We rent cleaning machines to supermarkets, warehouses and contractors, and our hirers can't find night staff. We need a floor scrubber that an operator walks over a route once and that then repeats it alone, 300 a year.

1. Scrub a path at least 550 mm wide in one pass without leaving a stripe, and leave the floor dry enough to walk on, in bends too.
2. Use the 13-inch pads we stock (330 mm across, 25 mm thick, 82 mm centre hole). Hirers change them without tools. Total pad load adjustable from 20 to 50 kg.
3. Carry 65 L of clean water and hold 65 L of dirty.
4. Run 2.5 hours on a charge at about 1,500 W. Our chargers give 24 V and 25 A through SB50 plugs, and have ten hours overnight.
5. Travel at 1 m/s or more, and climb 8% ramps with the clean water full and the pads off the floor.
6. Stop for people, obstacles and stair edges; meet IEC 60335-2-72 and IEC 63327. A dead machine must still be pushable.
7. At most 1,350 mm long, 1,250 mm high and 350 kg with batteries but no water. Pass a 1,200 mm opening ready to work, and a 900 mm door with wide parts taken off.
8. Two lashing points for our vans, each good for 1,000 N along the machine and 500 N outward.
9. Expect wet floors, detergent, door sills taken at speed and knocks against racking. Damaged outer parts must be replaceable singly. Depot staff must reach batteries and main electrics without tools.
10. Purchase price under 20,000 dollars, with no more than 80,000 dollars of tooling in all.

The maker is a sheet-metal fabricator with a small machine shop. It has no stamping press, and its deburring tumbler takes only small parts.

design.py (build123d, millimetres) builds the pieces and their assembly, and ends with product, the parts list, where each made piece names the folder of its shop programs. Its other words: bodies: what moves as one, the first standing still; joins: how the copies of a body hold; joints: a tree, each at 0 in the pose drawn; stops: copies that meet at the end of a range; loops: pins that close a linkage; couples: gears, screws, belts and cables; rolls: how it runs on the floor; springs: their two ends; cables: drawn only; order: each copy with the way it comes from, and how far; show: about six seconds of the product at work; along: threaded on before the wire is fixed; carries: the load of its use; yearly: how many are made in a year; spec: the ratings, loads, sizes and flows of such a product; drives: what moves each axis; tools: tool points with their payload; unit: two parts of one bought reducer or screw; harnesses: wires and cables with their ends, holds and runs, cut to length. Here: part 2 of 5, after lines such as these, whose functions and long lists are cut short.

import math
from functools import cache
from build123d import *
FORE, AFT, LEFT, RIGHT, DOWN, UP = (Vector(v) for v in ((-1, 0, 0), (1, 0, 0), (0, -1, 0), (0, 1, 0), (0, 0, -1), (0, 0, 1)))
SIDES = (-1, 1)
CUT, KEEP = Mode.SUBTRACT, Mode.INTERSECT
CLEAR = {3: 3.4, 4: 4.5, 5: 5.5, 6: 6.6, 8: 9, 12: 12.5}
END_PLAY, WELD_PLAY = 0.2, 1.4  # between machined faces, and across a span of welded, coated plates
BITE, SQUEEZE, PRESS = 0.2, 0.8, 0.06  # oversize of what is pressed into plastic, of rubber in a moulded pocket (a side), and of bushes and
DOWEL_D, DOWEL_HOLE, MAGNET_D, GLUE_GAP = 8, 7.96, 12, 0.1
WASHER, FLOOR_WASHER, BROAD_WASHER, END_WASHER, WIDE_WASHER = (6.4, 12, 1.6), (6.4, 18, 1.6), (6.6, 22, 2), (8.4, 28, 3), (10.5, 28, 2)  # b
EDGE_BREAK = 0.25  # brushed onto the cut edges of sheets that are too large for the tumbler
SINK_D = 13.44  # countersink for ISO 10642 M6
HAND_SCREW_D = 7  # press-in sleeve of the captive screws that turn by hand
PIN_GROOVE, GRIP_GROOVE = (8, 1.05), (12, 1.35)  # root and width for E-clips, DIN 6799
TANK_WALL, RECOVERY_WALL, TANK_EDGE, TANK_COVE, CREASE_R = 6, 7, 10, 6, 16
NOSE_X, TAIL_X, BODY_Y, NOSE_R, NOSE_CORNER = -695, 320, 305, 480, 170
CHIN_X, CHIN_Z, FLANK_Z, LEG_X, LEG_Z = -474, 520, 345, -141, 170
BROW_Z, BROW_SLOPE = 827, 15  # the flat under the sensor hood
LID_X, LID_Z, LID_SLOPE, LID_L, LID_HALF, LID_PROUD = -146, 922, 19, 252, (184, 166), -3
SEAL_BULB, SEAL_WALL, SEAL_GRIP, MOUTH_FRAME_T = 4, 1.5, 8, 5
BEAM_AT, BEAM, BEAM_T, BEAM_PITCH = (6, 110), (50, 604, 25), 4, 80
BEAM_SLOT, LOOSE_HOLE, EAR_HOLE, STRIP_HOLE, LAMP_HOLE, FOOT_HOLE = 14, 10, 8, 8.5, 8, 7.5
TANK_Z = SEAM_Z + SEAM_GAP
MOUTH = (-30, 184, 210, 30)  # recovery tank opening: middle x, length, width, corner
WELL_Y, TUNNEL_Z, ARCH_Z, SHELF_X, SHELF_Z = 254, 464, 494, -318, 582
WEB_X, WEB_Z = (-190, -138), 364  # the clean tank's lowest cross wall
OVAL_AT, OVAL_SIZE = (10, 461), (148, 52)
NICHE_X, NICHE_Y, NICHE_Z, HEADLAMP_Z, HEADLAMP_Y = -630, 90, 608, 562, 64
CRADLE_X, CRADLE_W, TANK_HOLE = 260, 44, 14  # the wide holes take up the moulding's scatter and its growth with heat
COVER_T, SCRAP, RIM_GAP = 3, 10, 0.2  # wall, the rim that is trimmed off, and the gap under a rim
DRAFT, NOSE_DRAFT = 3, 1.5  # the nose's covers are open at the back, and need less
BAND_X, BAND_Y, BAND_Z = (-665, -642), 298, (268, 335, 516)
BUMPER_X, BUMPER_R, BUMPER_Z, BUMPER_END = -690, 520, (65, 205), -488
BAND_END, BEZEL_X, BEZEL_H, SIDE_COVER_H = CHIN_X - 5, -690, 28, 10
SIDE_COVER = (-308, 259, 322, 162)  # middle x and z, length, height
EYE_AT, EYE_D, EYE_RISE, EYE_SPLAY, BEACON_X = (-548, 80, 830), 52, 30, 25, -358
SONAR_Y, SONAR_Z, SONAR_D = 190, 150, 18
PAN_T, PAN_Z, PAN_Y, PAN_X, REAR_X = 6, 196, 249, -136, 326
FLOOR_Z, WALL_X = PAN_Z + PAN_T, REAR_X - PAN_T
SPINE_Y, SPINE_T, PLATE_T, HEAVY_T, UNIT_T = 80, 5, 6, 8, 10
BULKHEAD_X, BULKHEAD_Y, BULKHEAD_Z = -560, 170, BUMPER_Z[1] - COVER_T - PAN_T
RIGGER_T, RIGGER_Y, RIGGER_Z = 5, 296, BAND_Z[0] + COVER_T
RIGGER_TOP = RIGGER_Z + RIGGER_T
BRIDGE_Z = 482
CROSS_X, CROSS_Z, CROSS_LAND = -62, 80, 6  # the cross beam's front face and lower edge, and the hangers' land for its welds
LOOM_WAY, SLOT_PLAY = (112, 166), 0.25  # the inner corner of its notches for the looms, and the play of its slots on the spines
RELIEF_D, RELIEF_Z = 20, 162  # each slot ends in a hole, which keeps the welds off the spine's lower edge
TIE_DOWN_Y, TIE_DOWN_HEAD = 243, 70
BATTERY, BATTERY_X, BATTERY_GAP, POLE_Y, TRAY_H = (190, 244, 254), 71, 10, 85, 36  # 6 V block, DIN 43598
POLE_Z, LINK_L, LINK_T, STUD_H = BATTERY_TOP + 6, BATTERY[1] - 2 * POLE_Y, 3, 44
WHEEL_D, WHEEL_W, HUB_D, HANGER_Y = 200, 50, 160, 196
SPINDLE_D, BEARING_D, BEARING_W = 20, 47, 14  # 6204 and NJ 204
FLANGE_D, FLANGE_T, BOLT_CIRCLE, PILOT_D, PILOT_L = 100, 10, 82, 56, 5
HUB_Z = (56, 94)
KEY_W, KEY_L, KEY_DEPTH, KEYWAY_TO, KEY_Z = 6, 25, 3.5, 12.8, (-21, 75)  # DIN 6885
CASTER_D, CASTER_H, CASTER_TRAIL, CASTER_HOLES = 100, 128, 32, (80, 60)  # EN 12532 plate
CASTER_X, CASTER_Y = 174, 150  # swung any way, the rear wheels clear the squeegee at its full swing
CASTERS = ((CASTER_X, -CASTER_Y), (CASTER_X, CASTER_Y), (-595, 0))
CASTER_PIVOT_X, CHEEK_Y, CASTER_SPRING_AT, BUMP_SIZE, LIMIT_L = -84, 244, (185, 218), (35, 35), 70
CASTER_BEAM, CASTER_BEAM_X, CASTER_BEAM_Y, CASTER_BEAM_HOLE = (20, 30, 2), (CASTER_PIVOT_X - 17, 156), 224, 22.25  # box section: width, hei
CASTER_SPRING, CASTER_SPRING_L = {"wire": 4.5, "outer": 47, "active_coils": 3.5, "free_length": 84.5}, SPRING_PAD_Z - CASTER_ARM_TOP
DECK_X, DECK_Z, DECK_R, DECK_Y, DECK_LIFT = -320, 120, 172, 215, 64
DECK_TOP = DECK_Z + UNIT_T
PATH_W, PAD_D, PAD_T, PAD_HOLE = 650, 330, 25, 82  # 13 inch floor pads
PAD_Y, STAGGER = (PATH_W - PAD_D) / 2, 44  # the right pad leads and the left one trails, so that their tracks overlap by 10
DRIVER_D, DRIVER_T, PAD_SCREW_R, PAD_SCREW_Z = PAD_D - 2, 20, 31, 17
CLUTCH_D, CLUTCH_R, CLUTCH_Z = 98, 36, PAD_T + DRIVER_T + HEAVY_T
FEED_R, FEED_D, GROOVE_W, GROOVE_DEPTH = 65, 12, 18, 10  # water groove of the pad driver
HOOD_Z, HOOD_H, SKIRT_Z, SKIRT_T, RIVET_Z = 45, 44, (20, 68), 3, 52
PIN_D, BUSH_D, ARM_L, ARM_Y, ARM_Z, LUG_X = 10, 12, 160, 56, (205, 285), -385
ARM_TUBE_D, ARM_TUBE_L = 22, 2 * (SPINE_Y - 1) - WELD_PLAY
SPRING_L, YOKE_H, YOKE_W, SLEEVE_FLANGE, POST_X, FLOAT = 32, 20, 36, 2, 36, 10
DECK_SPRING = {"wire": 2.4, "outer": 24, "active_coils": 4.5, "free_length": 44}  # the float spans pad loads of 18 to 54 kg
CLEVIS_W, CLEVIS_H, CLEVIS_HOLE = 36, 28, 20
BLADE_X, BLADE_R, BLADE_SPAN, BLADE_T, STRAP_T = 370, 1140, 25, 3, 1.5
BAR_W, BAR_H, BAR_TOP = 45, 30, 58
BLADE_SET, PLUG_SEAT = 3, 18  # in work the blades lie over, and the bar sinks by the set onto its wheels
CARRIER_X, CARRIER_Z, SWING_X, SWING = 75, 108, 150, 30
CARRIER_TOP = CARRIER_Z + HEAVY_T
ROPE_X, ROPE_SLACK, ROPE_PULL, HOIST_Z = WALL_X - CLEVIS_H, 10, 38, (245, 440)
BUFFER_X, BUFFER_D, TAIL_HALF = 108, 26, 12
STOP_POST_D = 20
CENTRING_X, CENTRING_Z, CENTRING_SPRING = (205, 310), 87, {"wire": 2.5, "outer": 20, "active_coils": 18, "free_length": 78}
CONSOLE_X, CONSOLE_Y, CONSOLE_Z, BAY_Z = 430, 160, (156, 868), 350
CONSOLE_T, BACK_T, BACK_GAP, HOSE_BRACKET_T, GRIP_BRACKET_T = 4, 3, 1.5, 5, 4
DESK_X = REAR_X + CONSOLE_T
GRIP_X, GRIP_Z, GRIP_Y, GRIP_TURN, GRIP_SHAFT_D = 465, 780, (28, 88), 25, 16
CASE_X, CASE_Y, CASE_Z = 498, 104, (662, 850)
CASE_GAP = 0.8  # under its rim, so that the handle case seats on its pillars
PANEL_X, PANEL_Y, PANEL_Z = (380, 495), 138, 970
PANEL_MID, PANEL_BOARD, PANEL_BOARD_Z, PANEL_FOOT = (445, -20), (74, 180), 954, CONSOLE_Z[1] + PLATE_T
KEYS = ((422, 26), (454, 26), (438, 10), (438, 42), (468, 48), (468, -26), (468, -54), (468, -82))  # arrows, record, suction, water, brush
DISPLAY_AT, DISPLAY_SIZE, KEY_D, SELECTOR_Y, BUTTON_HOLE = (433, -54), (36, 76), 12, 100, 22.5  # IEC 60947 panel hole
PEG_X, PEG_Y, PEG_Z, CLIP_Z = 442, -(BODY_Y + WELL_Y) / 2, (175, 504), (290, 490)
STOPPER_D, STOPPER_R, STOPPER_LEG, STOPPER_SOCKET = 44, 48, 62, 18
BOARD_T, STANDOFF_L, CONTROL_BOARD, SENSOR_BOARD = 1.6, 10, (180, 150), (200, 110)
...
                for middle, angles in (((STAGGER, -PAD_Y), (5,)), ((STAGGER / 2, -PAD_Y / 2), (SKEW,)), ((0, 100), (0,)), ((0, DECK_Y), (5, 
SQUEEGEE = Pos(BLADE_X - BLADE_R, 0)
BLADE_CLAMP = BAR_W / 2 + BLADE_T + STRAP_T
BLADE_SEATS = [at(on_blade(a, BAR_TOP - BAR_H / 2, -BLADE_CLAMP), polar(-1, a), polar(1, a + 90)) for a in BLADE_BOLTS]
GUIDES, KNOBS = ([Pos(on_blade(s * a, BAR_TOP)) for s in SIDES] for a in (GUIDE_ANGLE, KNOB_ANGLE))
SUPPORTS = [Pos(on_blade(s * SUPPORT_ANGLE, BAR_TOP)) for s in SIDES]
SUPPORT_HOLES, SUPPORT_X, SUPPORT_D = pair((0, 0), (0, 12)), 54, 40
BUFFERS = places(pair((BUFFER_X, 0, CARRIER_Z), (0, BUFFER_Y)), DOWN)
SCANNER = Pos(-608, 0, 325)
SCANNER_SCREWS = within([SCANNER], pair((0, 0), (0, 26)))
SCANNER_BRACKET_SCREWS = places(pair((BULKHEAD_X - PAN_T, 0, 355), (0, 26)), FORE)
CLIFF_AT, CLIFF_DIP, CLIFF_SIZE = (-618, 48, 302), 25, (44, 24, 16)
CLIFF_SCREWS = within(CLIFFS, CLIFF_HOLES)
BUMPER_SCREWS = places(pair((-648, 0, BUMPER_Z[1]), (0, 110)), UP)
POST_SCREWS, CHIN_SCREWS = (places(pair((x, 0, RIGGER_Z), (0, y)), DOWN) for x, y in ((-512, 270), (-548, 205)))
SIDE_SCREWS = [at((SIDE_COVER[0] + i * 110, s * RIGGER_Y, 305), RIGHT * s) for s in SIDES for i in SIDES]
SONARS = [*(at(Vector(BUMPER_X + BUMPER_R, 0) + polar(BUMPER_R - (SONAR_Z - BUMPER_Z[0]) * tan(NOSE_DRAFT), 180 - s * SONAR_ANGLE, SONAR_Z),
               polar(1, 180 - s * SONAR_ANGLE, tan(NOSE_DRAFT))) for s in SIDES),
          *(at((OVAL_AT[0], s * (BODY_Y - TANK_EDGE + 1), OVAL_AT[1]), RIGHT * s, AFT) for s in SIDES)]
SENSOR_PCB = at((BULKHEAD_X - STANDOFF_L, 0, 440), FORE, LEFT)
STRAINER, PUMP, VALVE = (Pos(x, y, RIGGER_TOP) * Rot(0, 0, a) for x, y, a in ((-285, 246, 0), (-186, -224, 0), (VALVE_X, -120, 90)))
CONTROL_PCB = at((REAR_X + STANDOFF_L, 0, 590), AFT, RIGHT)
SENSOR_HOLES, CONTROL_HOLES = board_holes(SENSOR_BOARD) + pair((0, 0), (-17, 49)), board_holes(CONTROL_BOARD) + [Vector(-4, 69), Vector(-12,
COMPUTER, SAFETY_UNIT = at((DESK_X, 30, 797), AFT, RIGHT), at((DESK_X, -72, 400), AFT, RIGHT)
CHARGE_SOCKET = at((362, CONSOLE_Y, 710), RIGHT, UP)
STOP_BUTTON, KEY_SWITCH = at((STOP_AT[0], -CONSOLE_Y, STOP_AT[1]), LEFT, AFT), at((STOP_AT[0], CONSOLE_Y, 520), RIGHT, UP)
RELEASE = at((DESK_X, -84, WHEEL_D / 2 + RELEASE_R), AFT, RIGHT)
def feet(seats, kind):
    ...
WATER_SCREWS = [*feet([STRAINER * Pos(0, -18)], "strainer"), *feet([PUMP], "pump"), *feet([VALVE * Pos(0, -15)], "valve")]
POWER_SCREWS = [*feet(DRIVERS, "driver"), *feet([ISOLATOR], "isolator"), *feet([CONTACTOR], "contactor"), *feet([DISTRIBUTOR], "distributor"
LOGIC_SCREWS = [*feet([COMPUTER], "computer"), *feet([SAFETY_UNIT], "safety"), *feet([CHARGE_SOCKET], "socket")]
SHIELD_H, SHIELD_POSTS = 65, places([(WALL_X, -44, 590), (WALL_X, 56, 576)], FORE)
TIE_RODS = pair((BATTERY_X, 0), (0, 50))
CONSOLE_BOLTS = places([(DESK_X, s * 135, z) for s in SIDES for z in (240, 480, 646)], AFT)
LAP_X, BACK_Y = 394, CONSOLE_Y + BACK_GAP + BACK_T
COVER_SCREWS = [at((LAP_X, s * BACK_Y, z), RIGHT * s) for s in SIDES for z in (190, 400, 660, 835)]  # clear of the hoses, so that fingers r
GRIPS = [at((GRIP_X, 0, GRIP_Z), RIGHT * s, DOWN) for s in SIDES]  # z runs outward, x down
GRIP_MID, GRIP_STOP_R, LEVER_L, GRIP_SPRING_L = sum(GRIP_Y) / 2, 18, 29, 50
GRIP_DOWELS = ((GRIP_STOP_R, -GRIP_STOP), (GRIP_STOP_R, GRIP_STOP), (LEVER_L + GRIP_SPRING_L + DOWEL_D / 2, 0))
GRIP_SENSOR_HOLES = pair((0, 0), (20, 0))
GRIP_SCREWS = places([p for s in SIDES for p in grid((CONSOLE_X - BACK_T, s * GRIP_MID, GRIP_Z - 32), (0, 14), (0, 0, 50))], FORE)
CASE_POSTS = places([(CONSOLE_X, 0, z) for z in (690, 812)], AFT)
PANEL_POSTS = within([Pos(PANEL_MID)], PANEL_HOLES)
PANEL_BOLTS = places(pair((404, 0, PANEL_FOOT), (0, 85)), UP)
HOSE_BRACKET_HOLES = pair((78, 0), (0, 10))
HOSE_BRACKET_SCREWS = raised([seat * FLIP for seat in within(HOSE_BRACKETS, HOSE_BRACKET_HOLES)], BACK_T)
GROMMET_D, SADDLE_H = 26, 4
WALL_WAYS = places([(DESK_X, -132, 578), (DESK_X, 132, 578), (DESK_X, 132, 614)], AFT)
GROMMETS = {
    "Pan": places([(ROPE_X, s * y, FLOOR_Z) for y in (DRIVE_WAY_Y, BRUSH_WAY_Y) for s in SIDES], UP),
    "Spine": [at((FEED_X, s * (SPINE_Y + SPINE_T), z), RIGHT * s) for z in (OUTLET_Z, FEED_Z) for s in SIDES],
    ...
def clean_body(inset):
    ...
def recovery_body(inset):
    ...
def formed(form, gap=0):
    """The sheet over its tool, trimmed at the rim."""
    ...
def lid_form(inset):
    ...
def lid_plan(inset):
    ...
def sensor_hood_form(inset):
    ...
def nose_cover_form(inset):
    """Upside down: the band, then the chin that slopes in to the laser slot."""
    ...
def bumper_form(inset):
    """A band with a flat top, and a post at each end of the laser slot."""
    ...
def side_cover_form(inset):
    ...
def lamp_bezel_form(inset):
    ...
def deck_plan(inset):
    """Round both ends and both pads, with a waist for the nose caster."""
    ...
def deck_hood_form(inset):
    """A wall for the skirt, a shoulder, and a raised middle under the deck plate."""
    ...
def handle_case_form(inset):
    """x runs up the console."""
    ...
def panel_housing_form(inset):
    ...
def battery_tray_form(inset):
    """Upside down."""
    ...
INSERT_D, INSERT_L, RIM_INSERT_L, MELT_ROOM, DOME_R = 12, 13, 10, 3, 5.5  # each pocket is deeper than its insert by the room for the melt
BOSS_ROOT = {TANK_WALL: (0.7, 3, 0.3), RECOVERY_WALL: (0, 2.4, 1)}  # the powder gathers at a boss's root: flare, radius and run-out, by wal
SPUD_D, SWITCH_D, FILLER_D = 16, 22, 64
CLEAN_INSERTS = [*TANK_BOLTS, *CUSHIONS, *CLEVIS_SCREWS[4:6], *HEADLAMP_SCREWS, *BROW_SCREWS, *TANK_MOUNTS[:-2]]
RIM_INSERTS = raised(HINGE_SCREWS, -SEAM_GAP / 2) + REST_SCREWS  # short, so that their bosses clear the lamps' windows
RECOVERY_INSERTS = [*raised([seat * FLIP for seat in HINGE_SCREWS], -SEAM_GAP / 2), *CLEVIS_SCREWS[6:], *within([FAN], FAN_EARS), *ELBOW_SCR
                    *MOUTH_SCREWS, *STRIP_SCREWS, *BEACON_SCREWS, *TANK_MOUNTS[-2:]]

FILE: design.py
CLEAN_SEATS, RECOVERY_SEATS = {INSERT_L: CLEAN_INSERTS, RIM_INSERT_L: RIM_INSERTS}, {INSERT_L: RECOVERY_INSERTS}
CONDUIT_TOP = BROW_Z + (CONDUIT_AT[0] - seam_x(BROW_Z)) * tan(BROW_SLOPE)
CONDUIT_END = round(CONDUIT_TOP) + 8
# Holes that are drilled in a jig after moulding or forming: places, diameter
CLEAN_HOLES = (([*OUTLETS, DRAIN_SPUD, *SIGHT_ELBOWS], SPUD_D), ([DRAIN_PEG, at((*CONDUIT_AT, TUNNEL_Z), DOWN)], CONDUIT_D), (LEVEL_SWITCHES[:1], SWITCH_D), ([FILLER], FILLER_D), ([VENT], 4),
               ([Pos(*EXHAUST_AT, SHELF_Z), at((*EXHAUST_AT, TUNNEL_Z), DOWN)], FAN_PIPE[0]))
BEACON_WAYS = [([BEACON, BEACON * Pos(0, 0, -BEACON_WAY - 8) * FLIP], CONDUIT_D)]
RECOVERY_HOLES = (([at((*INLET_AT, TANK_Z), DOWN)], INLET_PIPE[0]), ([FAN], FAN_PIPE[0]), ([ELBOWS[0] * FLIP], 32), (LEVEL_SWITCHES[1:], SWITCH_D))
EDGE_LEAD = at((-508, -BAND_Y, BUMPER_Z[0] + 12), LEFT)
# Outlines that the router trims along z
NOSE_TRIM = both_sides([(-652, -72, 12), (-590, -72, 12), (-590, -180, 12), (BAND_END + 20, -180, 12)])
NOSE_TRIM_Z = 185
BUMPER_TRIM = both_sides([(-636, -170, 12), (-590, -222, 12), (BUMPER_END + 20, -222, 12)])


def mouth():
    return Pos(MOUTH[0], 0) * oblong(*MOUTH[1:])


def insert(length):
    """For heat setting: a pilot, and two knurled bands with a waist between them that the melt flows into."""
    d, z = INSERT_D + BITE, -length
    return ring((6, z), (d - 2.4, z), (d, z + 3), (d, z + 6), (d - 2, z + 6.5), (d - 2, z + 7), (d, z + 7.5), (d, 0), (9.6, 0), (6, -1.8))


def core_pin(length):
    """Forms the pocket for an insert of that length."""
    z = -length - MELT_ROOM
    return ring((0, z), (INSERT_D, z, DOME_R), (INSERT_D, 2), (0, 2))


def insert_boss(length, wall):
    d, z, (flare, root, run_out) = INSERT_D + 2 * wall, -length - MELT_ROOM - wall, BOSS_ROOT[wall]
    return ring((0, z), (d - 0.5, z, 5 + wall), (d + flare, -wall, root), (d + 8, run_out - wall), (d, 0), (0, 0))


def mould_room(body, seats):
    return body(0) - [place * core_pin(length) for length in seats for place in seats[length]]


def moulded(body, wall, seats):
    """The wall closes over each core pin in a blind boss, so that no insert pierces it."""
    return mould_room(body, seats) - (body(wall) - [place * insert_boss(length, wall) for length in seats for place in seats[length]])


def make_clean_tank():
    shell = moulded(clean_body, TANK_WALL, CLEAN_SEATS)
    with BuildPart() as p:
        add(shell)
        drilled(CLEAN_HOLES, TANK_WALL + 2)
        rods([(*CONDUIT_AT, CONDUIT_TOP - 20)], UP, CONDUIT_D, 40, CUT)
    return p.part


def make_recovery_tank():
    shell = moulded(recovery_body, RECOVERY_WALL, RECOVERY_SEATS)
    with BuildPart() as p:
        add(shell)
        add(prism(mouth(), "z", 900, 1100) & LID * Solid.make_box(400, 400, 30, Plane((-50, -200, -20))), mode=CUT)
        drilled(RECOVERY_HOLES, RECOVERY_WALL + 2)
        drilled(BEACON_WAYS, 26)
    return p.part


def make_lid():
    with BuildPart() as p:
        formed(lid_form)
    return p.part


def make_mouth_frame():
    """Locates the lid by its seal."""
    with BuildPart() as p:
        pad(lid_plan(COVER_T + SEAL_WALL + 0.6), "z", 0, MOUTH_FRAME_T)
        pad(Pos(LID_L / 2, 0) * oblong(198, 222, 20), "z", 0, MOUTH_FRAME_T, CUT)
        bores([LID.inverse() * seat for seat in raised(MOUTH_SCREWS, MOUTH_FRAME_T)], LOOSE_HOLE, MOUTH_FRAME_T)
    return p.part


def make_sensor_hood():
    """Smoked polycarbonate, which passes the upper scanner's infrared."""
    with BuildPart() as p:
        formed(sensor_hood_form, RIM_GAP)
        bores([BROW.inverse() * eye for eye in EYES], EYE_D, 10)
    return p.part


def nose_cover_holes():
    return [([NOSE_COVER.inverse() * seat for seat in raised(POST_SCREWS + CHIN_SCREWS, COVER_T)], CLEAR[5])]


def make_nose_cover():
    with BuildPart() as p:
        formed(nose_cover_form)
        block((BAND_END, 0), 800, 800, CUT)
        pad(outline(NOSE_TRIM), "z", NOSE_TRIM_Z, 300, CUT)
        drilled(nose_cover_holes(), COVER_T + 1)
    return p.part


def bumper_holes():
    return [([BUMPER.inverse() * seat for seat in seats], d) for seats, d in ((BUMPER_SCREWS + raised(POST_SCREWS, 2 * COVER_T), CLEAR[5]), (SONARS[:2], SONAR_D), ([EDGE_LEAD], 14))]


def make_bumper():
    with BuildPart() as p:
        formed(bumper_form)
        block((BUMPER_END, 0), 800, 800, CUT)
        pad(outline(BUMPER_TRIM), "z", 100, 300, CUT)
        drilled(bumper_holes(), COVER_T + 2)
    return p.part


def side_cover_holes():
    return places([(s.position.X - SIDE_COVER[0], s.position.Z - SIDE_COVER[1], SIDE_COVER_H) for s in SIDE_SCREWS[:2]], UP)


def make_side_cover():
    with BuildPart() as p:
        formed(side_cover_form)
        bores(side_cover_holes(), CLEAR[5], COVER_T)
    return p.part


def lamp_window(inset=0):
    return oblong(92, 38, 19, inset)


def bezel_holes():
    return places(pair((0, 0, BEZEL_H), (HEADLAMP_Y, 0)), UP)


def make_lamp_bezel():
    with BuildPart() as p:
        formed(lamp_bezel_form)
        pad(lamp_window(), "z", 0, BEZEL_H, CUT)
        bores(bezel_holes(), LAMP_HOLE, COVER_T)
    return p.part


def deck_hood_holes():
    rivets = [skirt * seat * Pos(0, 0, -SKIRT_T) for skirt in SKIRTS for seat in SKIRT_RIVETS]
    passed = raised([*NOZZLES, *POSTS], -UNIT_T)
    return [([DECK_HOOD.inverse() * seat for seat in seats], d) for seats, d in ((rivets, 4.2), (passed, 14), ([seat * FLIP for seat in HOOD_SCREWS], CLEAR[6]))]


def make_deck_hood():
    with BuildPart() as p:
        formed(deck_hood_form)
        rods(pair((0, 0), (-STAGGER, PAD_Y)), UP, FLANGE_D + 4, 100, CUT)
        drilled(deck_hood_holes(), COVER_T + 2)
    return p.part


def handle_case_holes():
    return [([HANDLE_CASE.inverse() * seat for seat in seats], d) for seats, d in ((raised(GRIPS, CASE_Y), GRIP_SHAFT_D + 2), (raised(CASE_POSTS, CASE_X - CONSOLE_X), CLEAR[5]))]


def make_handle_case():
    with BuildPart() as p:
        formed(handle_case_form, CASE_GAP)
        drilled(handle_case_holes(), COVER_T + 4)
    return p.part


def display_window(inset=0):
    return Pos(DISPLAY_AT) * oblong(*DISPLAY_SIZE, 4, inset)


def panel_holes():
    return [(raised(seats, PANEL_Z - PANEL_FOOT), d) for seats, d in ((places(KEYS, UP), KEY_D + 1), (PANEL_POSTS, CLEAR[3]), ([Pos(PANEL_MID[0], SELECTOR_Y)], BUTTON_HOLE))]


def make_panel_housing():
    with BuildPart() as p:
        formed(panel_housing_form, RIM_GAP)
        pad(display_window(), "z", 0, 200, CUT)
        drilled(panel_holes(), COVER_T)
    return p.part


def tray_holes():
    return places([(0, rod.Y, TRAY_H) for rod in TIE_RODS], UP)


def make_battery_tray():
    with BuildPart() as p:
        formed(battery_tray_form)
        bores(tray_holes(), CLEAR[8], COVER_T)
    return p.part


def make_oval_insert():
    with BuildPart() as p:
        pad(oblong(*OVAL_SIZE, OVAL_SIZE[1] / 2, -SQUEEZE), "z", -10, 0)
        Hole(SONAR_D / 2 - BITE)
    return p.part


def make_tank_strip():
    with BuildPart() as p:
        block(300, 16, (0, STRIP_T))
        bores([STRIP.inverse() * seat for seat in STRIP_SEATS], STRIP_HOLE, STRIP_T)
    return p.part


def make_sensor_carrier():
    """Seats the two upper ultrasonic sensors; their coned collars locate the hood, and two magnets on posts hold it."""
    eyes, magnets = ([SENSOR_CARRIER.inverse() * seat for seat in seats] for seats in (EYES, HOOD_MAGNETS))
    collar = ring((0, -90), (40, -90), (40, -24), (EYE_D - 0.8, -16), (EYE_D - 0.8, -4), (EYE_D - 5.5, 1), (0, 1))
    post = ring((0, -60), (MAGNET_D + 5, -60), (MAGNET_D + 5, -0.5), (0, -0.5))
    with BuildPart() as p:
        pad(Rot(0, 0, -90) * outline(both_sides([(-88, -30, 6), (-130, -42, 20), (-130, -88, 20), (-16, -104, 10), (-16, -76, 6), (-52, -66, 6), (-52, -28), (-28, -28, 4)])), "z", 0, 3)
        add([eye * collar for eye in eyes] + [seat * post for seat in magnets])
        block(600, 600, (-100, 0), CUT)
        block(92, (56, 80), (3, 30), CUT)  # room for the scanner's foot
        for d, depth in ((43, 14), (33, 90)):
            bores(eyes, d, depth)
        bores(magnets, MAGNET_D + 3 * GLUE_GAP, HOOD_MAGNET_T)
        rods([spot(eye, z=-24) for eye in eyes], LEFT, 14, 50, CUT)  # ways for the leads
        bores([SENSOR_CARRIER.inverse() * seat for seat in raised(BROW_SCREWS, 3)], FOOT_HOLE, 3)
    return p.part


def pipe(d, wall, length):
    with BuildPart() as p:
        with BuildSketch():
            Circle(d / 2)
            Circle(d / 2 - wall, mode=CUT)
        extrude(amount=length)
    return p.part


def round_bar(d, length):
    with BuildPart() as p:
        rods([(0, 0)], UP, d, length)
    return p.part


def make_inlet_pipe():
    return pipe(*INLET_PIPE)


def make_fan_pipe():
    return pipe(*FAN_PIPE)


def make_conduit():
    return pipe(CONDUIT_D, 2, CONDUIT_END - TUNNEL_Z)


def make_beacon_conduit():
    return pipe(CONDUIT_D, 2, BEACON_CONDUIT_L)


def make_exhaust_pipe():
    return pipe(*FAN_PIPE[:2], EXHAUST_Z[1] - EXHAUST_Z[0])


def make_drain_peg():
    """Stops the clean tank's drain hose, and parks it."""
    return round_bar(CONDUIT_D, PEG_X - STOPPER_LEG + STOPPER_SOCKET - TAIL_X + TANK_WALL)


def make_fan_gasket():
    return pipe(110, 28, 6)


BASKET_Z, BASKET_D, BASKET_WALL, BEND_R, BEND_D, SLEEVE_TOP = (-105, -30), (62, 68), 2.5, 40, 45, -8  # about the inlet pipe's mouth


def basket_cup(inset):
    (floor, rim), (low, high) = BASKET_Z, BASKET_D
    return Solid.make_cone(low / 2 - inset, high / 2 - inset, rim + BASKET_WALL - floor - inset, Plane((0, -2 * BEND_R, floor + inset)))


def make_debris_basket():
    """Its sleeve grips the rubber bend that turns the flow down through the slotted cup. Both are pulled off the inlet pipe to tip it out."""
    d, w, (floor, rim), cup = BEND_D - 1.3, BASKET_WALL, BASKET_Z, Pos(0, -2 * BEND_R)
    slot = prism(outline([(-2.3, floor - 1), (2.3, floor - 1), (1.5, rim - 12), (-1.5, rim - 12)]), "y", 21, 40)
    with BuildPart() as p:
        add(basket_cup(0))
        block(36, (0, -2 * BEND_R), (rim, rim + w))
        for size, mode in ((d + 2 * w, Mode.ADD), (d, CUT)):
            turned([(0, rim), (size + 0.5, rim), (size, SLEEVE_TOP), (0, SLEEVE_TOP)], mode)
        add([basket_cup(w), *(cup * Rot(0, 0, a) * slot for a in range(0, 360, 20))], mode=CUT)
    return p.part


def make_tank_beam():
    width, length, depth = BEAM
    with BuildPart() as p:
        pad(bent([(-width / 2, depth), (-width / 2, 0), (width / 2, 0), (width / 2, depth)], BEAM_T, BEAM_T), "y", -length / 2, length / 2)
        with BuildSketch(), Locations(*BEAM_HOLES):
            SlotOverall(BEAM_SLOT, CLEAR[6] + 1, rotation=90)
        extrude(amount=BEAM_T, mode=CUT)
    return p.part


# Frame: MIG welded in a jig, then powder coated

def make_pan(edge=EDGE_BREAK):
    with BuildPart() as p:
        pad(bent([(-186, WEB_Z - PAN_T), (PAN_X, WEB_Z - PAN_T), (PAN_X, PAN_Z), (REAR_X, PAN_Z), (REAR_X, 660)], PAN_T, PAN_T), "y", -PAN_Y, PAN_Y)
        for s in SIDES:
            block((300, 330), (s * 168, s * 300), (575, 700), CUT, 12, Axis.X)  # the hoses pass here
            block((-200, -100), (s * 100, s * 300), (330, 400), CUT, 6, Axis.X)
        block((PAN_X - 1, PAN_X + PAN_T + 1), 120, (235, 325), CUT, 20, Axis.X)  # airs the batteries
        bores(raised(places(TIE_RODS, UP), FLOOR_Z), 8, PAN_T)
        bores(SPRING_PADS, CLEAR[8], HEAVY_T + PAN_T)
        bores([at((ROPE_X, 0, FLOOR_Z))], 26, PAN_T)  # the lift rope passes
        bores(GROMMETS["Pan"] + WALL_WAYS, GROMMET_D, PAN_T + CONSOLE_T)
        bores(CONSOLE_BOLTS + CLEVIS_SCREWS[2:4], 6, PAN_T + CONSOLE_T)
        bores(POWER_SCREWS + SHIELD_POSTS, 4, PAN_T)
        bores(feet([SAFETY_UNIT], "safety"), CLEAR[5], PAN_T + CONSOLE_T)  # room for screw tips
        break_edges(p, PAN_T, edge)
    return p.part


def make_spine():
    with BuildPart() as p:
        pad(outline([(BULKHEAD_X, 182, 8), (-524, 182, 10), (-500, 205, 20), (-300, 205, 10), (-285, 228, 10), (-222, 228, 10), (-174, 178, 10), (-112, 178, 10),
                     (CASTER_PIVOT_X - 12, 137, 12), (CASTER_PIVOT_X + 12, 137, 12), (-58, 165, 10), (55, 165, 10), (60, 82, 14), (90, 82, 14), (108, 136, 10), (232, 166, 8), (232, PAN_Z),
                     (PAN_X, PAN_Z, 6), (PAN_X, 352), (-186, 352, 10), (-196, 292, 10), (-272, 292, 10), (DECK_X + 30, BRIDGE_Z), (DECK_X - 30, BRIDGE_Z), (-402, 310, 20), (BULKHEAD_X, 310)]), "y", -SPINE_T / 2, SPINE_T / 2)
        bores(raised(places([*PIVOTS, (CASTER_PIVOT_X, 0, CASTER_PIVOT_Z)], LEFT), SPINE_T), PIN_D + 0.2, 2 * SPINE_T)
        holes([(FEED_X, -SPINE_T, z) for z in (OUTLET_Z, FEED_Z)], RIGHT, GROMMET_D, 2 * SPINE_T)
        holes([(LUG_X, -SPINE_T, LUG_Z[1])], RIGHT, 22, 2 * SPINE_T)  # a deck pin passes
        holes([(DECK_X - 8, -SPINE_T, 350)], RIGHT, 50, 2 * SPINE_T)
    return p.part


def unit_seat(seats):
    bores(seats, PILOT_D + 0.3, UNIT_T)
    bores(within(seats, UNIT_BOLTS + GEAR_SCREWS), CLEAR[6], UNIT_T)


def make_hanger():
    with BuildPart() as p:
        pad(outline([(CROSS_X - CROSS_LAND, PAN_Z), (CROSS_X - CROSS_LAND, 44, 30), (54, 44, 45), (62, PAN_Z)]), "y", -UNIT_T / 2, UNIT_T / 2)
        unit_seat([at((0, UNIT_T / 2, WHEEL_D / 2), RIGHT, AFT)])
    return p.part

def make_cross_beam(edge=EDGE_BREAK):
    """Ties the hangers to each other and to the spines, ahead of the gearmotors, so that the wheels don't bend the pan."""
    faces, (way_y, way_z), half = (CROSS_X, CROSS_X + SPINE_T), LOOM_WAY, (SPINE_T + SLOT_PLAY) / 2
    with BuildPart() as p:
        block(faces, 2 * (HANGER_Y - UNIT_T), (CROSS_Z, PAN_Z))
        for s in SIDES:
            y = s * (SPINE_Y + SPINE_T / 2)
            block(faces, (s * way_y, s * 300), (way_z, 300), CUT, 12, Axis.X)
            block(faces, (y - half, y + half), (RELIEF_Z, PAN_Z), CUT)
            holes([(CROSS_X, y, RELIEF_Z)], AFT, RELIEF_D, SPINE_T)
        break_edges(p, SPINE_T, edge)
    return p.part


def make_caster_cheek():
    with BuildPart() as p:
        pad(outline([(-32, PAN_Z), (-12, CASTER_PIVOT_Z - 14, 12), (12, CASTER_PIVOT_Z - 14, 12), (32, PAN_Z)]), "y", -PLATE_T / 2, PLATE_T / 2)
        holes([(0, -PLATE_T / 2, CASTER_PIVOT_Z)], RIGHT, PIN_D + 0.2, PLATE_T)
    return p.part


def make_lug_plate():
    with BuildPart() as p:
        block(TIE_DOWN_HEAD, (170, PAN_Z), (-PLATE_T, 0))
        holes(LUG_HOLES, DOWN, 6, PLATE_T)
    return p.part


def make_caster_beam():
    """Passes over the bearing housing, between hanger and wheel; about the pivot's height."""
    width, height, wall = CASTER_BEAM
    with BuildPart() as p:
        pad(oblong(width, height, 1.5 * wall), "x", *CASTER_BEAM_X)
        pad(oblong(width, height, 1.5 * wall, wall), "x", *CASTER_BEAM_X, CUT)
        holes([(CASTER_PIVOT_X, -width / 2)], RIGHT, CASTER_BEAM_HOLE, width)
    return p.part


def make_spring_pad():
    with BuildPart() as p:
        rods([(0, 0)], DOWN, CASTER_SPRING["outer"] + 5, HEAVY_T)
        holes([(0, 0)], DOWN, 8, HEAVY_T)
    return p.part


def make_caster_arm():
    h = HEAVY_T / 2
    with BuildPart() as p:
        pad(outline([(CASTER_X - 44, 96, 12), (CASTER_X + 44, 96, 12), (CASTER_X + 44, 230, 12), (206, 244, 12), (162, 244, 8), (152, 239, 8), (104, 239, 4), (104, 204, 8)]), "z", -h, h)
        holes([(seat.position.X, seat.position.Y, -h) for seat in CASTER_BOLTS[4:8]], UP, 8, HEAVY_T)
        holes([(*CASTER_SPRING_AT, -h)], UP, 16, HEAVY_T)
    return p.part


def make_caster_spring():
    return pipe(CASTER_SPRING["outer"], CASTER_SPRING["wire"], CASTER_SPRING_L)


def make_nose_caster_bracket():
    x = CASTERS[2][0]
    with BuildPart() as p:
        pad(bent([(-74, BULKHEAD_Z), (-74, CASTER_H), (74, CASTER_H), (74, BULKHEAD_Z)], HEAVY_T, 1.5 * HEAVY_T), "x", x - 44, x + 44)
        pad(outline([(x + 44, 176), (x + 44, BULKHEAD_Z), (x + 24, BULKHEAD_Z)]), "y", -80, 80, CUT)
        bores(CASTER_BOLTS[8:], 8, HEAVY_T)
    return p.part


def make_bulkhead():
    with BuildPart() as p:
        pad(bent([(-660, BULKHEAD_Z), (BULKHEAD_X, BULKHEAD_Z), (BULKHEAD_X, CHIN_Z), (-606, CHIN_Z)], PAN_T, PAN_T), "y", -BULKHEAD_Y, BULKHEAD_Y)
        pad(outline(both_sides([(-660, -BULKHEAD_Y, 40), (0, -BULKHEAD_Y)])), "z", 0, 600, KEEP)
        bores(TANK_SEATS[:2], TANK_HOLE, PAN_T)
        bores(GROMMETS["Bulkhead"], GROMMET_D, PAN_T)
        bores(BUMPER_SCREWS + SCANNER_BRACKET_SCREWS, 5, PAN_T + COVER_T)
        bores(within([SENSOR_PCB], SENSOR_HOLES), 4.2, STANDOFF_L)
    return p.part


def make_outrigger(s=1):
    with BuildPart() as p:
        pad(bent([(SPINE_Y + SPINE_T, RIGGER_Z), (RIGGER_Y, RIGGER_Z), (RIGGER_Y, 322)], RIGGER_T, RIGGER_T), "x", BULKHEAD_X, PAN_X)
        pad(outline([(-570, 225), (-517, 278, 20), (-450, 278, 6), (-450, 330), (-570, 330)]), "z", 0, 400, CUT)
        block((-184, 0), (PAN_Y, 330), 900, CUT, 6)
        bores(POST_SCREWS[1:] + CHIN_SCREWS[1:] + SIDE_SCREWS[2:], 5, RIGGER_T)
        if s < 0:
            mirror(about=Plane.XZ, mode=Mode.REPLACE)
        holes([spot(seat, -2, 0, RIGGER_TOP) for seat in PADS], DOWN, 124, RIGGER_T)  # the brush motor rises through it
        bores([STRAINER], BOWL_D + 4, RIGGER_T)
        bores(WATER_SCREWS, 4, RIGGER_T)
        bores(GROMMETS["Left outrigger"] + GROMMETS["Right outrigger"], GROMMET_D, RIGGER_T)
    return p.part


def make_bridge():
    with BuildPart() as p:
        block(72, 2 * SPINE_Y + 26, (0, PLATE_T), r=5)
        holes(pair((0, 0), (CLEVIS_HOLE, 0)), UP, 6, PLATE_T)
    return p.part


def make_tank_bracket():
    with BuildPart() as p:
        pad(bent([(0, -40), (0, 0), (-47, 0)], PAN_T, PAN_T), "z", -20, 20)
        holes([(CUSHIONS[1].position.X - WALL_X, 0)], LEFT, TANK_HOLE, PAN_T)
    return p.part


def make_cradle(s):
    """Hangs from the pan and reaches under a leg of the clean tank."""
    leg = PAN_Y - PAN_T - OUTLET_Y
    with BuildPart() as p:
        add(CRADLES[s > 0] * prism(bent([(18, PAN_T), (leg, PAN_T), (leg, -100)], PAN_T, PAN_T), "y", -CRADLE_W / 2, CRADLE_W / 2))
        block(1000, 1000, (PAN_Z, 400), CUT)
        bores(raised(CRADLES, PAN_T), TANK_HOLE, PAN_T)
    return p.part


def make_tie_down_lug():
    neck, head = 19, TIE_DOWN_HEAD / 2
    half = [(neck, 70, 8), (neck, 152, 20), (head, 172, 8), (head, 193, 8)]  # it widens behind the tank's leg
    with BuildPart() as p:
        pad(outline([*half, *((-u, v, r) for u, v, r in reversed(half))]), "z", 0, LUG_T)
        with Locations(raised(places(LUG_HOLES, UP), LUG_T)):
            CounterSinkHole(CLEAR[6] / 2, SINK_D / 2, counter_sink_angle=90)
        holes([(0, 90)], UP, 14, LUG_T)
    return p.part


def make_scanner_bracket():
    """The scanner hangs between its two ears, which carry the floor-drop sensors."""
    x, y, z = BULKHEAD_X - PAN_T, CLIFF_AT[1] - 3, SCANNER.position.Z
    with BuildPart() as p:
        pad(bent([(CLIFF_AT[0], z), (x, z), (x, z + 42)], 3, 4), "y", -36, 36)
        pad(bent([(-y, z - 37), (-y, z), (y, z), (y, z - 37)], 3, 4), "x", CLIFF_AT[0] - 20, CLIFF_AT[0] + 20)
        bores(raised(SCANNER_SCREWS + SCANNER_BRACKET_SCREWS, 3), CLEAR[5], 3)
        bores(CLIFF_SCREWS, 4, 3)
    return p.part


def make_battery_bar():
    with BuildPart() as p:
        block(40, 300, (0, 5), r=8)
        holes([(0, rod.Y) for rod in TIE_RODS], UP, CLEAR[8], 5)
    return p.part


def make_bus_bar():
    with BuildPart() as p:
        pad(oblong(LINK_L + 22, 22, 11), "z", 0, LINK_T)
        holes(pair((0, 0), (LINK_L / 2, 0)), UP, CLEAR[8], LINK_T)
    return p.part


def make_stud_shield():
    """Covers the studs and copper bars on the rear wall."""
    with BuildPart() as p:
        pad(outline([(-150, 580, 8), (-54, 580, 8), (-28, 554, 8), (-28, 524, 8), (98, 524, 8), (98, 638, 8), (-150, 638, 8)]), "x", WALL_X - SHIELD_H - COVER_T, WALL_X - SHIELD_H)
        bores(raised(SHIELD_POSTS, SHIELD_H + COVER_T), HAND_SCREW_D, COVER_T)
    return p.part


# Bearing unit, wheels and brushes
BEARING_Z, SEAL, SEAL_Z = (0, 28), (25, 35, 7), 45  # seal to DIN 3760
SEAT_DEPTH, HEAD_ROOM = BEARING_Z[1] + BEARING_W, 11


def make_bearing_housing():
    """Its spigot enters the plate, and the gearbox's pilot enters its bore."""
    with BuildPart() as p:
        turned([(BEARING_D + 1.6, -PILOT_L), (PILOT_D - 1, -PILOT_L), (PILOT_D, 0.5 - PILOT_L), (PILOT_D, 0), (FLANGE_D - 1, 0), (FLANGE_D, 0.5), (FLANGE_D, FLANGE_T - 0.5),
                (FLANGE_D - 1, FLANGE_T), (62, FLANGE_T, 2), (62, 53), (60, 54), (27, 54), (27, SEAL_Z + SEAL[2]), (SEAL[1], SEAL_Z + SEAL[2]), (SEAL[1], SEAL_Z + 0.5), (SEAL[1] + 1, SEAL_Z),
                (41, SEAL_Z), (41, SEAT_DEPTH), (BEARING_D, SEAT_DEPTH), (BEARING_D, 0.8 - PILOT_L)])
        holes(UNIT_BOLTS, UP, CLEAR[6], FLANGE_T)
        holes(GEAR_SCREWS, UP, HEAD_ROOM, FLANGE_T)
    return p.part


def make_spindle():
    slip, seat, end = SPINDLE_D - 0.04, SPINDLE_D + 0.01, HUB_Z[1] - 1
    with BuildPart() as p:
        turned([(0, -38), (slip - 2, -38), (slip, -37), (slip, -1), (seat, 0), (seat, BEARING_W), (26, BEARING_W), (26, BEARING_Z[1]), (seat, BEARING_Z[1]),
                (seat, SEAT_DEPTH - 1), (slip, SEAT_DEPTH), (slip, end - 1), (slip - 2, end), (8, end), (8, end - 20), (6.8, end - 20), (6.8, end - 24), (0, end - 26)])
        for z in KEY_Z:
            pad(Pos(0, z) * oblong(KEY_W, KEY_L, KEY_W / 2), "x", SPINDLE_D / 2 - KEY_DEPTH, SPINDLE_D, CUT)
    return p.part


def make_bearing_spacer():
    with BuildPart() as p:
        turned([(41, BEARING_W), (BEARING_D - 0.2, BEARING_W), (BEARING_D - 0.2, BEARING_Z[1]), (41, BEARING_Z[1])])
    return p.part


def make_seal_sleeve():
    with BuildPart() as p:
        turned([(SPINDLE_D + 0.1, SEAT_DEPTH), (SEAL[0] - 1, SEAT_DEPTH), (SEAL[0], SEAT_DEPTH + 1.5), (SEAL[0], HUB_Z[0]), (SPINDLE_D + 0.1, HUB_Z[0])])
    return p.part


def hub_bore():
    z0, z1 = HUB_Z
    return [(SPINDLE_D + 1, z1), (SPINDLE_D, z1 - 0.5), (SPINDLE_D, z0 + 0.5), (SPINDLE_D + 1, z0)]


HUB_FACE = DECK_Z - CLUTCH_Z


def make_brush_hub():
    """Its magnets carry the pad driver, which pulls off by hand; its pins turn it."""
    with BuildPart() as p:
        turned([*hub_bore(), (CLUTCH_D - 2, HUB_Z[0]), (CLUTCH_D, HUB_Z[0] + 1), (CLUTCH_D, HUB_FACE), (39.6, HUB_FACE), (39.6, HUB_Z[1] - 6), (34, HUB_Z[1])])
        block((0, KEYWAY_TO), KEY_W, HUB_Z, CUT)
        for points, d in ((DRIVE_PINS, DOWEL_HOLE), (CLUTCH_MAGNETS, MAGNET_D + GLUE_GAP)):
            bores(raised(places(points, UP), HUB_FACE), d, HUB_FACE - HUB_Z[0])
    return p.part


def make_clutch_plate():
    with BuildPart() as p:
        rods([(0, 0)], DOWN, CLUTCH_D, HEAVY_T)
        for points, d in (([(0, 0)], 40), (DRIVE_PINS, CLEAR[8]), (PAD_SCREWS, 6)):
            holes(points, DOWN, d, HEAVY_T)
    return p.part


# The holes cut into the groove's outer wall, against which the water stands as the driver turns
FEED_HOLES = [polar(FEED_R + (GROOVE_W - FEED_D) / 2 + 2, a) for a in range(30, 360, 60)]


def make_pad_driver():
    with BuildPart() as p:
        inner, outer = 2 * FEED_R - GROOVE_W, 2 * FEED_R + GROOVE_W
        turned([(40, 0), (DRIVER_D, 0), (DRIVER_D, DRIVER_T), (outer, DRIVER_T), (outer, DRIVER_T - GROOVE_DEPTH), (inner, DRIVER_T - GROOVE_DEPTH), (inner, DRIVER_T), (40, DRIVER_T)])
        holes(FEED_HOLES, UP, FEED_D, DRIVER_T)
        holes(PAD_SCREWS, UP, CLEAR[6], DRIVER_T)
    return p.part


def make_pad_holder():
    """Centres the pad, which the hook facing carries; it stays off the floor until the pad is worn to a third."""
    with BuildPart() as p:
        turned([(42, PAD_SCREW_Z), (PAD_HOLE - 2, PAD_SCREW_Z), (PAD_HOLE + 2, PAD_SCREW_Z + 3), (PAD_HOLE + 2, PAD_T), (42, PAD_T)])
        with Locations(raised(places(PAD_SCREWS, DOWN), -PAD_SCREW_Z)):
            CounterSinkHole(CLEAR[6] / 2, SINK_D / 2, counter_sink_angle=90)
    return p.part


# Deck and its lift

def make_deck_plate():
    with BuildPart() as p:
        pad(outline([(DECK_X + s * x, s * y, r) for s in SIDES for x, y, r in ((100, 50, 100), (56, 234, 36), (-100, 234, 66))]), "z", DECK_Z, DECK_TOP)
        unit_seat(BRUSHES)
        bores(NOZZLES, 10, UNIT_T)
        bores(POSTS, 8, UNIT_T)
        bores([Pos(TEE_X, 0, DECK_TOP)], 6, UNIT_T)
        bores(HOOD_SCREWS, 6, UNIT_T)
    return p.part


def make_deck_lug():
    with BuildPart() as p:
        pad(outline([(-21, DECK_TOP), (21, DECK_TOP), (15, LUG_Z[1] + 16, 14), (-15, LUG_Z[1] + 16, 14)]), "y", -PLATE_T / 2, PLATE_T / 2)
        holes([(0, -PLATE_T / 2, z) for z in LUG_Z], RIGHT, BUSH_D, PLATE_T)
    return p.part


def make_deck_arm():
    with BuildPart() as p:
        pad(outline(both_sides([(-17, -17.5, 16), (ARM_L + 13, -13, 12)])), "y", -PLATE_T / 2, PLATE_T / 2)
        holes([(0, -PLATE_T / 2)], RIGHT, ARM_TUBE_D + 0.2, PLATE_T)
        holes([(ARM_L, -PLATE_T / 2)], RIGHT, PIN_D + 0.2, PLATE_T)
    return p.part


def pivot_tube(length):
    h = length / 2
    with BuildPart() as p:
        turned(both_sides([(11, 12 - h), (BUSH_D, 12 - h), (BUSH_D, 0.5 - h), (BUSH_D + 1, -h), (ARM_TUBE_D - 1, -h), (ARM_TUBE_D, 0.5 - h)]))
    return p.part


def make_arm_tube():
    return pivot_tube(ARM_TUBE_L)


def make_caster_tube():
    return pivot_tube(CASTER_TUBE_L)


def pin(grip):
    """Headed pin with a groove for an E-clip."""
    d, z, (root, width) = PIN_D - 0.05, -grip - END_PLAY, PIN_GROOVE
    with BuildPart() as p:
        turned([(0, z - 4), (d - 1.6, z - 4), (d, z - 3.2), (d, z - width), (root, z - width), (root, z), (d, z), (d, 0), (15, 0), (15, 2.5), (14, 3), (0, 3)])
    return p.part


def make_frame_pin():
    return pin(FRAME_GRIP)


def make_deck_pin():
    return pin(DECK_GRIP)


def make_clevis_pin():
    return pin(CLEVIS_GRIP)


def make_caster_pin():
    return pin(CASTER_GRIP)


def make_clevis():
    h, w = CLEVIS_H + 12, CLEVIS_W / 2
    with BuildPart() as p:
        pad(bent([(-w, h), (-w, 0), (w, 0), (w, h)], 3, 3), "x", -30, 30)
        pad(outline([(-30, 0), (30, 0), (30, 16), (10, h, 6), (-10, h, 6), (-30, 16)]), "y", -w, w, KEEP)
        holes([(0, -w, CLEVIS_H)], RIGHT, PIN_D + 0.2, CLEVIS_W)
        holes(pair((0, 0), (CLEVIS_HOLE, 0)), UP, 7, 3)  # ISO 273 coarse, for the tanks' inserts
    return p.part


def yoke_plan():
    return oblong(2 * POST_X + 30, YOKE_W, 6)


def yoke_window():
    return oblong(34, 28, 4.5)


def make_yoke():
    with BuildPart() as p:
        pad(yoke_plan(), "z", -YOKE_H / 2, YOKE_H / 2)
        pad(yoke_window(), "z", -YOKE_H, YOKE_H, CUT)
        holes(pair((0, 0, YOKE_H / 2), (POST_X, 0)), DOWN, 16, YOKE_H)
        holes([(0, -YOKE_W / 2)], RIGHT, PIN_D + 0.2, YOKE_W)
    return p.part


def make_guide_sleeve():
    """Runs on a post; a spring keeps its flange on the yoke, and its nose ends the deck's float."""
    foot, nose = 0.5 - YOKE_H / 2, SLEEVE_FLANGE + SPRING_L - FLOAT
    with BuildPart() as p:
        turned([(10.2, foot), (15, foot), (16.08, foot + 1), (16.08, 0), (26, 0), (26, SLEEVE_FLANGE), (18, SLEEVE_FLANGE), (18, nose - 1), (17, nose), (10.2, nose)])
    return p.part


def make_deck_spring():
    return pipe(DECK_SPRING["outer"], DECK_SPRING["wire"], SPRING_L)


def make_skirt():
    with BuildPart() as p:
        pad(deck_plan(-SKIRT_T), "z", *SKIRT_Z)
        pad(deck_plan(0), "z", *SKIRT_Z, CUT)
        for s in SIDES:
            block((0, s * 300), (-600, 1 - s * PAD_Y), 400, CUT)
        bores(SKIRT_RIVETS, 4.2, SKIRT_T + 1)
    return p.part


# Squeegee

def arc_strip(out, t, z0, z1, draft=0):
    """A strip along the blades' arc about the origin, from out to out + t behind its middle line."""
    r, lean = BLADE_R + out, (z1 - z0) / 2 * tan(draft)
    side = Plane.XZ * outline([(r + lean, z0), (r + t - lean, z0), (r + t + lean, z1), (r - lean, z1)])
    revolve(side.rotate(Axis.Z, -BLADE_SPAN), Axis.Z, 2 * BLADE_SPAN)


def blade_holes():
    bores([SQUEEGEE.inverse() * seat for seat in BLADE_SEATS], CLEAR[5], 2 * BLADE_CLAMP + 1)


SPIGOT_D, SPIGOT_H = 38, 40
BAR_HOLES = ((GUIDES + KNOBS, 8), (within(SUPPORTS, SUPPORT_HOLES), 6), ([Pos(BLADE_X, 0, BAR_TOP)], SPIGOT_D + GLUE_GAP))
# The bar is cored out from below, between its bolts: each pocket's angle and length
BAR_POCKETS, BAR_WALL, BAR_ROOF, BAR_DRAFT = ((1.9, 24), (4.1, 22), (8, 104), (12.2, 30), (15.8, 30), (19.5, 84)), 6.5, 8, 1.2
NOTCHES, NOTCH = range(-21, 22, 6), (6, 8)  # let the water under the front blade


def bar_pocket(length):
    with BuildPart() as p:
        extrude(oblong(BAR_W - 2 * BAR_WALL, length, 8), BAR_H - BAR_ROOF, taper=DRAFT)
        fillet(top_edges(p), 4)
    return p.part


def bar_casting(stock=0):
    """With stock for facing on its top."""
    with BuildPart() as p:
        arc_strip(-BAR_W / 2, BAR_W, BAR_TOP - BAR_H, BAR_TOP + stock, BAR_DRAFT)
        add([at(polar(BLADE_R, s * BLADE_SPAN, BAR_TOP + 3), polar(1, s * (BLADE_SPAN + 90), -tan(BAR_DRAFT))) * Solid.make_cylinder(BAR_W, 5) for s in SIDES], mode=CUT)  # draft on the ends
        add([Rot(0, 0, s * angle) * Pos(BLADE_R, 0, BAR_TOP - BAR_H) * bar_pocket(length) for angle, length in BAR_POCKETS for s in SIDES], mode=CUT)
    return p.part


def make_squeegee_bar():
    with BuildPart() as p:
        add(bar_casting())
        blade_holes()
        for seats, d in BAR_HOLES:
            bores([SQUEEGEE.inverse() * seat for seat in seats], d, BAR_H)
    return p.part


def make_front_blade():
    with BuildPart() as p:
        arc_strip(-BAR_W / 2 - BLADE_T, BLADE_T, 0, BAR_TOP)
        blade_holes()
        with Locations([Rot(0, 0, a) * Pos(BLADE_R - BAR_W / 2, 0) for a in NOTCHES]):
            Box(20, NOTCH[0], 2 * NOTCH[1], mode=CUT)
    return p.part


def make_rear_blade():
    with BuildPart() as p:
        arc_strip(BAR_W / 2, BLADE_T, 0, BAR_TOP)
        blade_holes()
    return p.part


def make_front_strap(edge=EDGE_BREAK):
    with BuildPart() as p:
        arc_strip(-BLADE_CLAMP, STRAP_T, BAR_TOP - BAR_H, BAR_TOP)
        blade_holes()
        break_edges(p, STRAP_T, edge)
    return p.part


def make_rear_strap(edge=EDGE_BREAK):
    with BuildPart() as p:
        arc_strip(BLADE_CLAMP - STRAP_T, STRAP_T, BAR_TOP - BAR_H, BAR_TOP)
        blade_holes()
        break_edges(p, STRAP_T, edge)
    return p.part


def make_spigot():
    return pipe(SPIGOT_D, 2, BAR_H + SPIGOT_H)


def make_guide_roller():
    with BuildPart() as p:
        turned([(10.3, END_PLAY), (22, END_PLAY), (22, 9), (64, 9, 3), (64, 40 - END_PLAY, 3), (10.3, 40 - END_PLAY)])
    return p.part


def make_support_tab():
    with BuildPart() as p:
        pad(outline(both_sides([(-12, -24, 6), (SUPPORT_X + 14, -13, 10)])), "z", 0, 4)
        holes(SUPPORT_HOLES, UP, CLEAR[6], 4)
        holes([(SUPPORT_X, 0)], UP, CLEAR[8], 4)
    return p.part


def make_end_plug():
    """Shuts an end of the channel between the blades."""
    d, foot, recess = BAR_W - 0.4, BLADE_SET + 1, END_WASHER[1] + 1
    with BuildPart() as p:
        turned([(recess, foot), (d - 4, foot), (d, foot + 2), (d, BAR_TOP - BAR_H), (CLEAR[8], BAR_TOP - BAR_H), (CLEAR[8], PLUG_SEAT), (recess, PLUG_SEAT)])
    return p.part


def make_swing_arm(edge=EDGE_BREAK):
    """Its slots open to the rear, so that a squeegee that catches on something pulls free."""
    with BuildPart() as p:
        pad(outline(both_sides([(78, -TAIL_HALF, 5), (104, -TAIL_HALF, 10), (136, -28, 14), (305, -19, 30), (346, -80, 10), (BLADE_X + 20, -80, 6)])), "z", BAR_TOP, BAR_TOP + HEAVY_T)
        holes([(SWING_X, 0, BAR_TOP)], UP, 30.2, HEAVY_T)
        holes([(CENTRING_X[0], 0, BAR_TOP)], UP, DOWEL_D, HEAVY_T)
        for point, d in ((Vector(BLADE_X, 0), SPIGOT_D + 2), *((knob.position, CLEAR[8]) for knob in KNOBS)):
            pad(Pos(point.X + 30, point.Y) * oblong(60 + d, d, d / 2), "z", 0, 100, CUT)
        break_edges(p, HEAVY_T, edge)
    return p.part


SWING_HUB_Z = (BAR_TOP + 1 + END_PLAY, CARRIER_Z - 1 - END_PLAY)


def make_swing_hub():
    z0, z1 = SWING_HUB_Z
    with BuildPart() as p:
        turned([(19, z0), (30, z0), (30, z1 - 0.5), (29, z1), (19, z1), (18, z1 - 0.5), (18, z0 + 0.5)])
    return p.part


def make_carrier():
    with BuildPart() as p:
        pad(outline(both_sides([(62, -72, 6), (124, -72, 12), (152, -30, 20), (CENTRING_X[1] + 11, -12, 10)])), "z", CARRIER_Z, CARRIER_TOP)
        holes([(SWING_X, 0, CARRIER_Z)], UP, CLEAR[12], HEAVY_T)
        holes([(ROPE_X, 0, CARRIER_Z)], UP, 6, HEAVY_T)
        holes([(CENTRING_X[1], 0, CARRIER_Z)], UP, DOWEL_D, HEAVY_T)
        bores(BUFFERS, STOP_POST_D + 0.2, HEAVY_T)
    return p.part


def make_centring_spring():
    return pipe(CENTRING_SPRING["outer"], CENTRING_SPRING["wire"], CENTRING_X[1] - CENTRING_X[0])


def make_stop_post():
    return round_bar(STOP_POST_D, CARRIER_TOP - BAR_TOP)


# Console

def make_console(edge=EDGE_BREAK):
    with BuildPart() as p:
        pad(bent([(LAP_X + 10, CONSOLE_Y), (REAR_X, CONSOLE_Y), (REAR_X, -CONSOLE_Y), (LAP_X + 10, -CONSOLE_Y)], CONSOLE_T, CONSOLE_T), "z", *CONSOLE_Z)
        bores(CONSOLE_BOLTS, CLEAR[6], CONSOLE_T)
        bores(GROMMETS["Console"], GROMMET_D, CONSOLE_T)
        drilled([(CLEVIS_SCREWS[2:4], CLEAR[8]), (POWER_SCREWS, CLEAR[5])], PAN_T + CONSOLE_T)  # room for screw tips
        bores(COVER_SCREWS + LOGIC_SCREWS, 4, 3 * CONSOLE_T)
        bores(within([CONTROL_PCB], CONTROL_HOLES), 4.2, STANDOFF_L)
        bores([STOP_BUTTON, KEY_SWITCH, RELEASE], BUTTON_HOLE, CONSOLE_T)
        add(CHARGE_SOCKET * prism(oblong(42, 22, 2), "z", -CONSOLE_T - 1, 1), mode=CUT)
        break_edges(p, CONSOLE_T, edge)
    return p.part


def make_console_cover(edge=EDGE_BREAK):
    x, y = LAP_X - 10, BACK_Y
    with BuildPart() as p:
        pad(bent([(x, -y), (CONSOLE_X, -y), (CONSOLE_X, y), (x, y)], BACK_T, 17), "z", *CONSOLE_Z)
        block((420, 440), 220, (100, BAY_Z - 20), CUT, 20, Axis.X)  # the suction hose leaves its bay
        for z in range(390, 451, 15):
            pad(Pos(0, z) * oblong(160, 5, 2.5), "x", 420, 440, CUT)  # vents
        bores(GROMMETS["Console cover"], GROMMET_D, BACK_T)
        bores(CASE_POSTS, CLEAR[5], BACK_T)
        bores(COVER_SCREWS, HAND_SCREW_D, BACK_T)
        bores(GRIP_SCREWS + HOSE_BRACKET_SCREWS, CLEAR[4], BACK_T)
        break_edges(p, BACK_T, edge)
    return p.part


def make_cover_seal():
    """Fills the gap that the console cover needs to slide on."""
    with BuildPart() as p:
        block(18, CONSOLE_Z, (0, BACK_GAP), r=3)
        holes([(0, seat.position.Z) for seat in COVER_SCREWS[:4]], UP, CLEAR[5], BACK_GAP)
    return p.part


def console_shelf(z):
    """Welded to the console's front wall by its flange, which is narrower to clear the bends."""
    end, side = CONSOLE_X - BACK_T - 0.5, CONSOLE_Y - CONSOLE_T - 0.5
    pad(bent([(end, z), (DESK_X, z), (DESK_X, z - 25)], CONSOLE_T, CONSOLE_T), "y", -side, side)
    pad(outline(both_sides([(0, CONSOLE_T - side), (DESK_X + 12, CONSOLE_T - side), (DESK_X + 16, -side), (end, -side, 14)])), "z", 0, 1000, KEEP)


def make_console_top():
    with BuildPart() as p:
        console_shelf(CONSOLE_Z[1])
        bores(GROMMETS["Panel base"], GROMMET_D, PLATE_T + CONSOLE_T)
        bores(PANEL_BOLTS, 4, PLATE_T + CONSOLE_T)
    return p.part


def make_console_floor():
    with BuildPart() as p:
        console_shelf(BAY_Z)
        bores(GROMMETS["Console floor"], GROMMET_D, CONSOLE_T)
    return p.part


def make_panel_base():
    with BuildPart() as p:
        block(PANEL_X, 2 * PANEL_Y, (CONSOLE_Z[1], PANEL_FOOT), r=18)
        bores(GROMMETS["Panel base"], GROMMET_D, PLATE_T)
        bores(PANEL_BOLTS, CLEAR[4], PLATE_T)
        bores(raised(PANEL_POSTS, PANEL_FOOT), 3, PLATE_T)
    return p.part


def make_keypad():
    """A mat that the panel's pillars clamp, with a key over each switch; z = 0 under the housing's top."""
    with BuildPart() as p:
        pad(Pos(PANEL_MID) * oblong(*PANEL_BOARD, 5), "z", -1.4, 0)
        pad(display_window(-3.5), "z", -2, 0, CUT)
        add([Solid.make_cone(KEY_D / 2, KEY_D / 2 - 0.5, 4.5, Plane(Vector(k))) for k in KEYS])
        add([Solid.make_cone(2, 2.5, 4.8, Plane(Vector(*k, -6.2))) for k in KEYS])
        bores(PANEL_POSTS, CLEAR[3], 2)
    return p.part

def make_hose_bracket():
    with BuildPart() as p:
        block((-16, 88), 36, (0, HOSE_BRACKET_T), r=6)
        holes(HOSE_BRACKET_HOLES, UP, 4, HOSE_BRACKET_T)
        holes([(0, 0)], UP, 5, HOSE_BRACKET_T)
    return p.part


def make_grip_bracket():
    """About the grip's axis, halfway between its legs."""
    w, x = (GRIP_Y[1] - GRIP_Y[0]) / 2, CONSOLE_X - GRIP_X
    face = at((0, w, 0), RIGHT, DOWN)
    with BuildPart() as p:
        pad(bent([(27, w), (x, w), (x, -w), (27, -w)], GRIP_BRACKET_T, GRIP_BRACKET_T), "z", -94, 30)
        bores([face], GRIP_SHAFT_D + 2, 2 * w)
        bores(within([face], GRIP_DOWELS), DOWEL_HOLE, 2 * w)
        bores(within([face], GRIP_SENSOR_HOLES), 3, 2 * w)
        holes([(x, s.position.Y + GRIP_MID, s.position.Z - GRIP_Z) for s in GRIP_SCREWS[:4]], AFT, 4, GRIP_BRACKET_T)
    return p.part
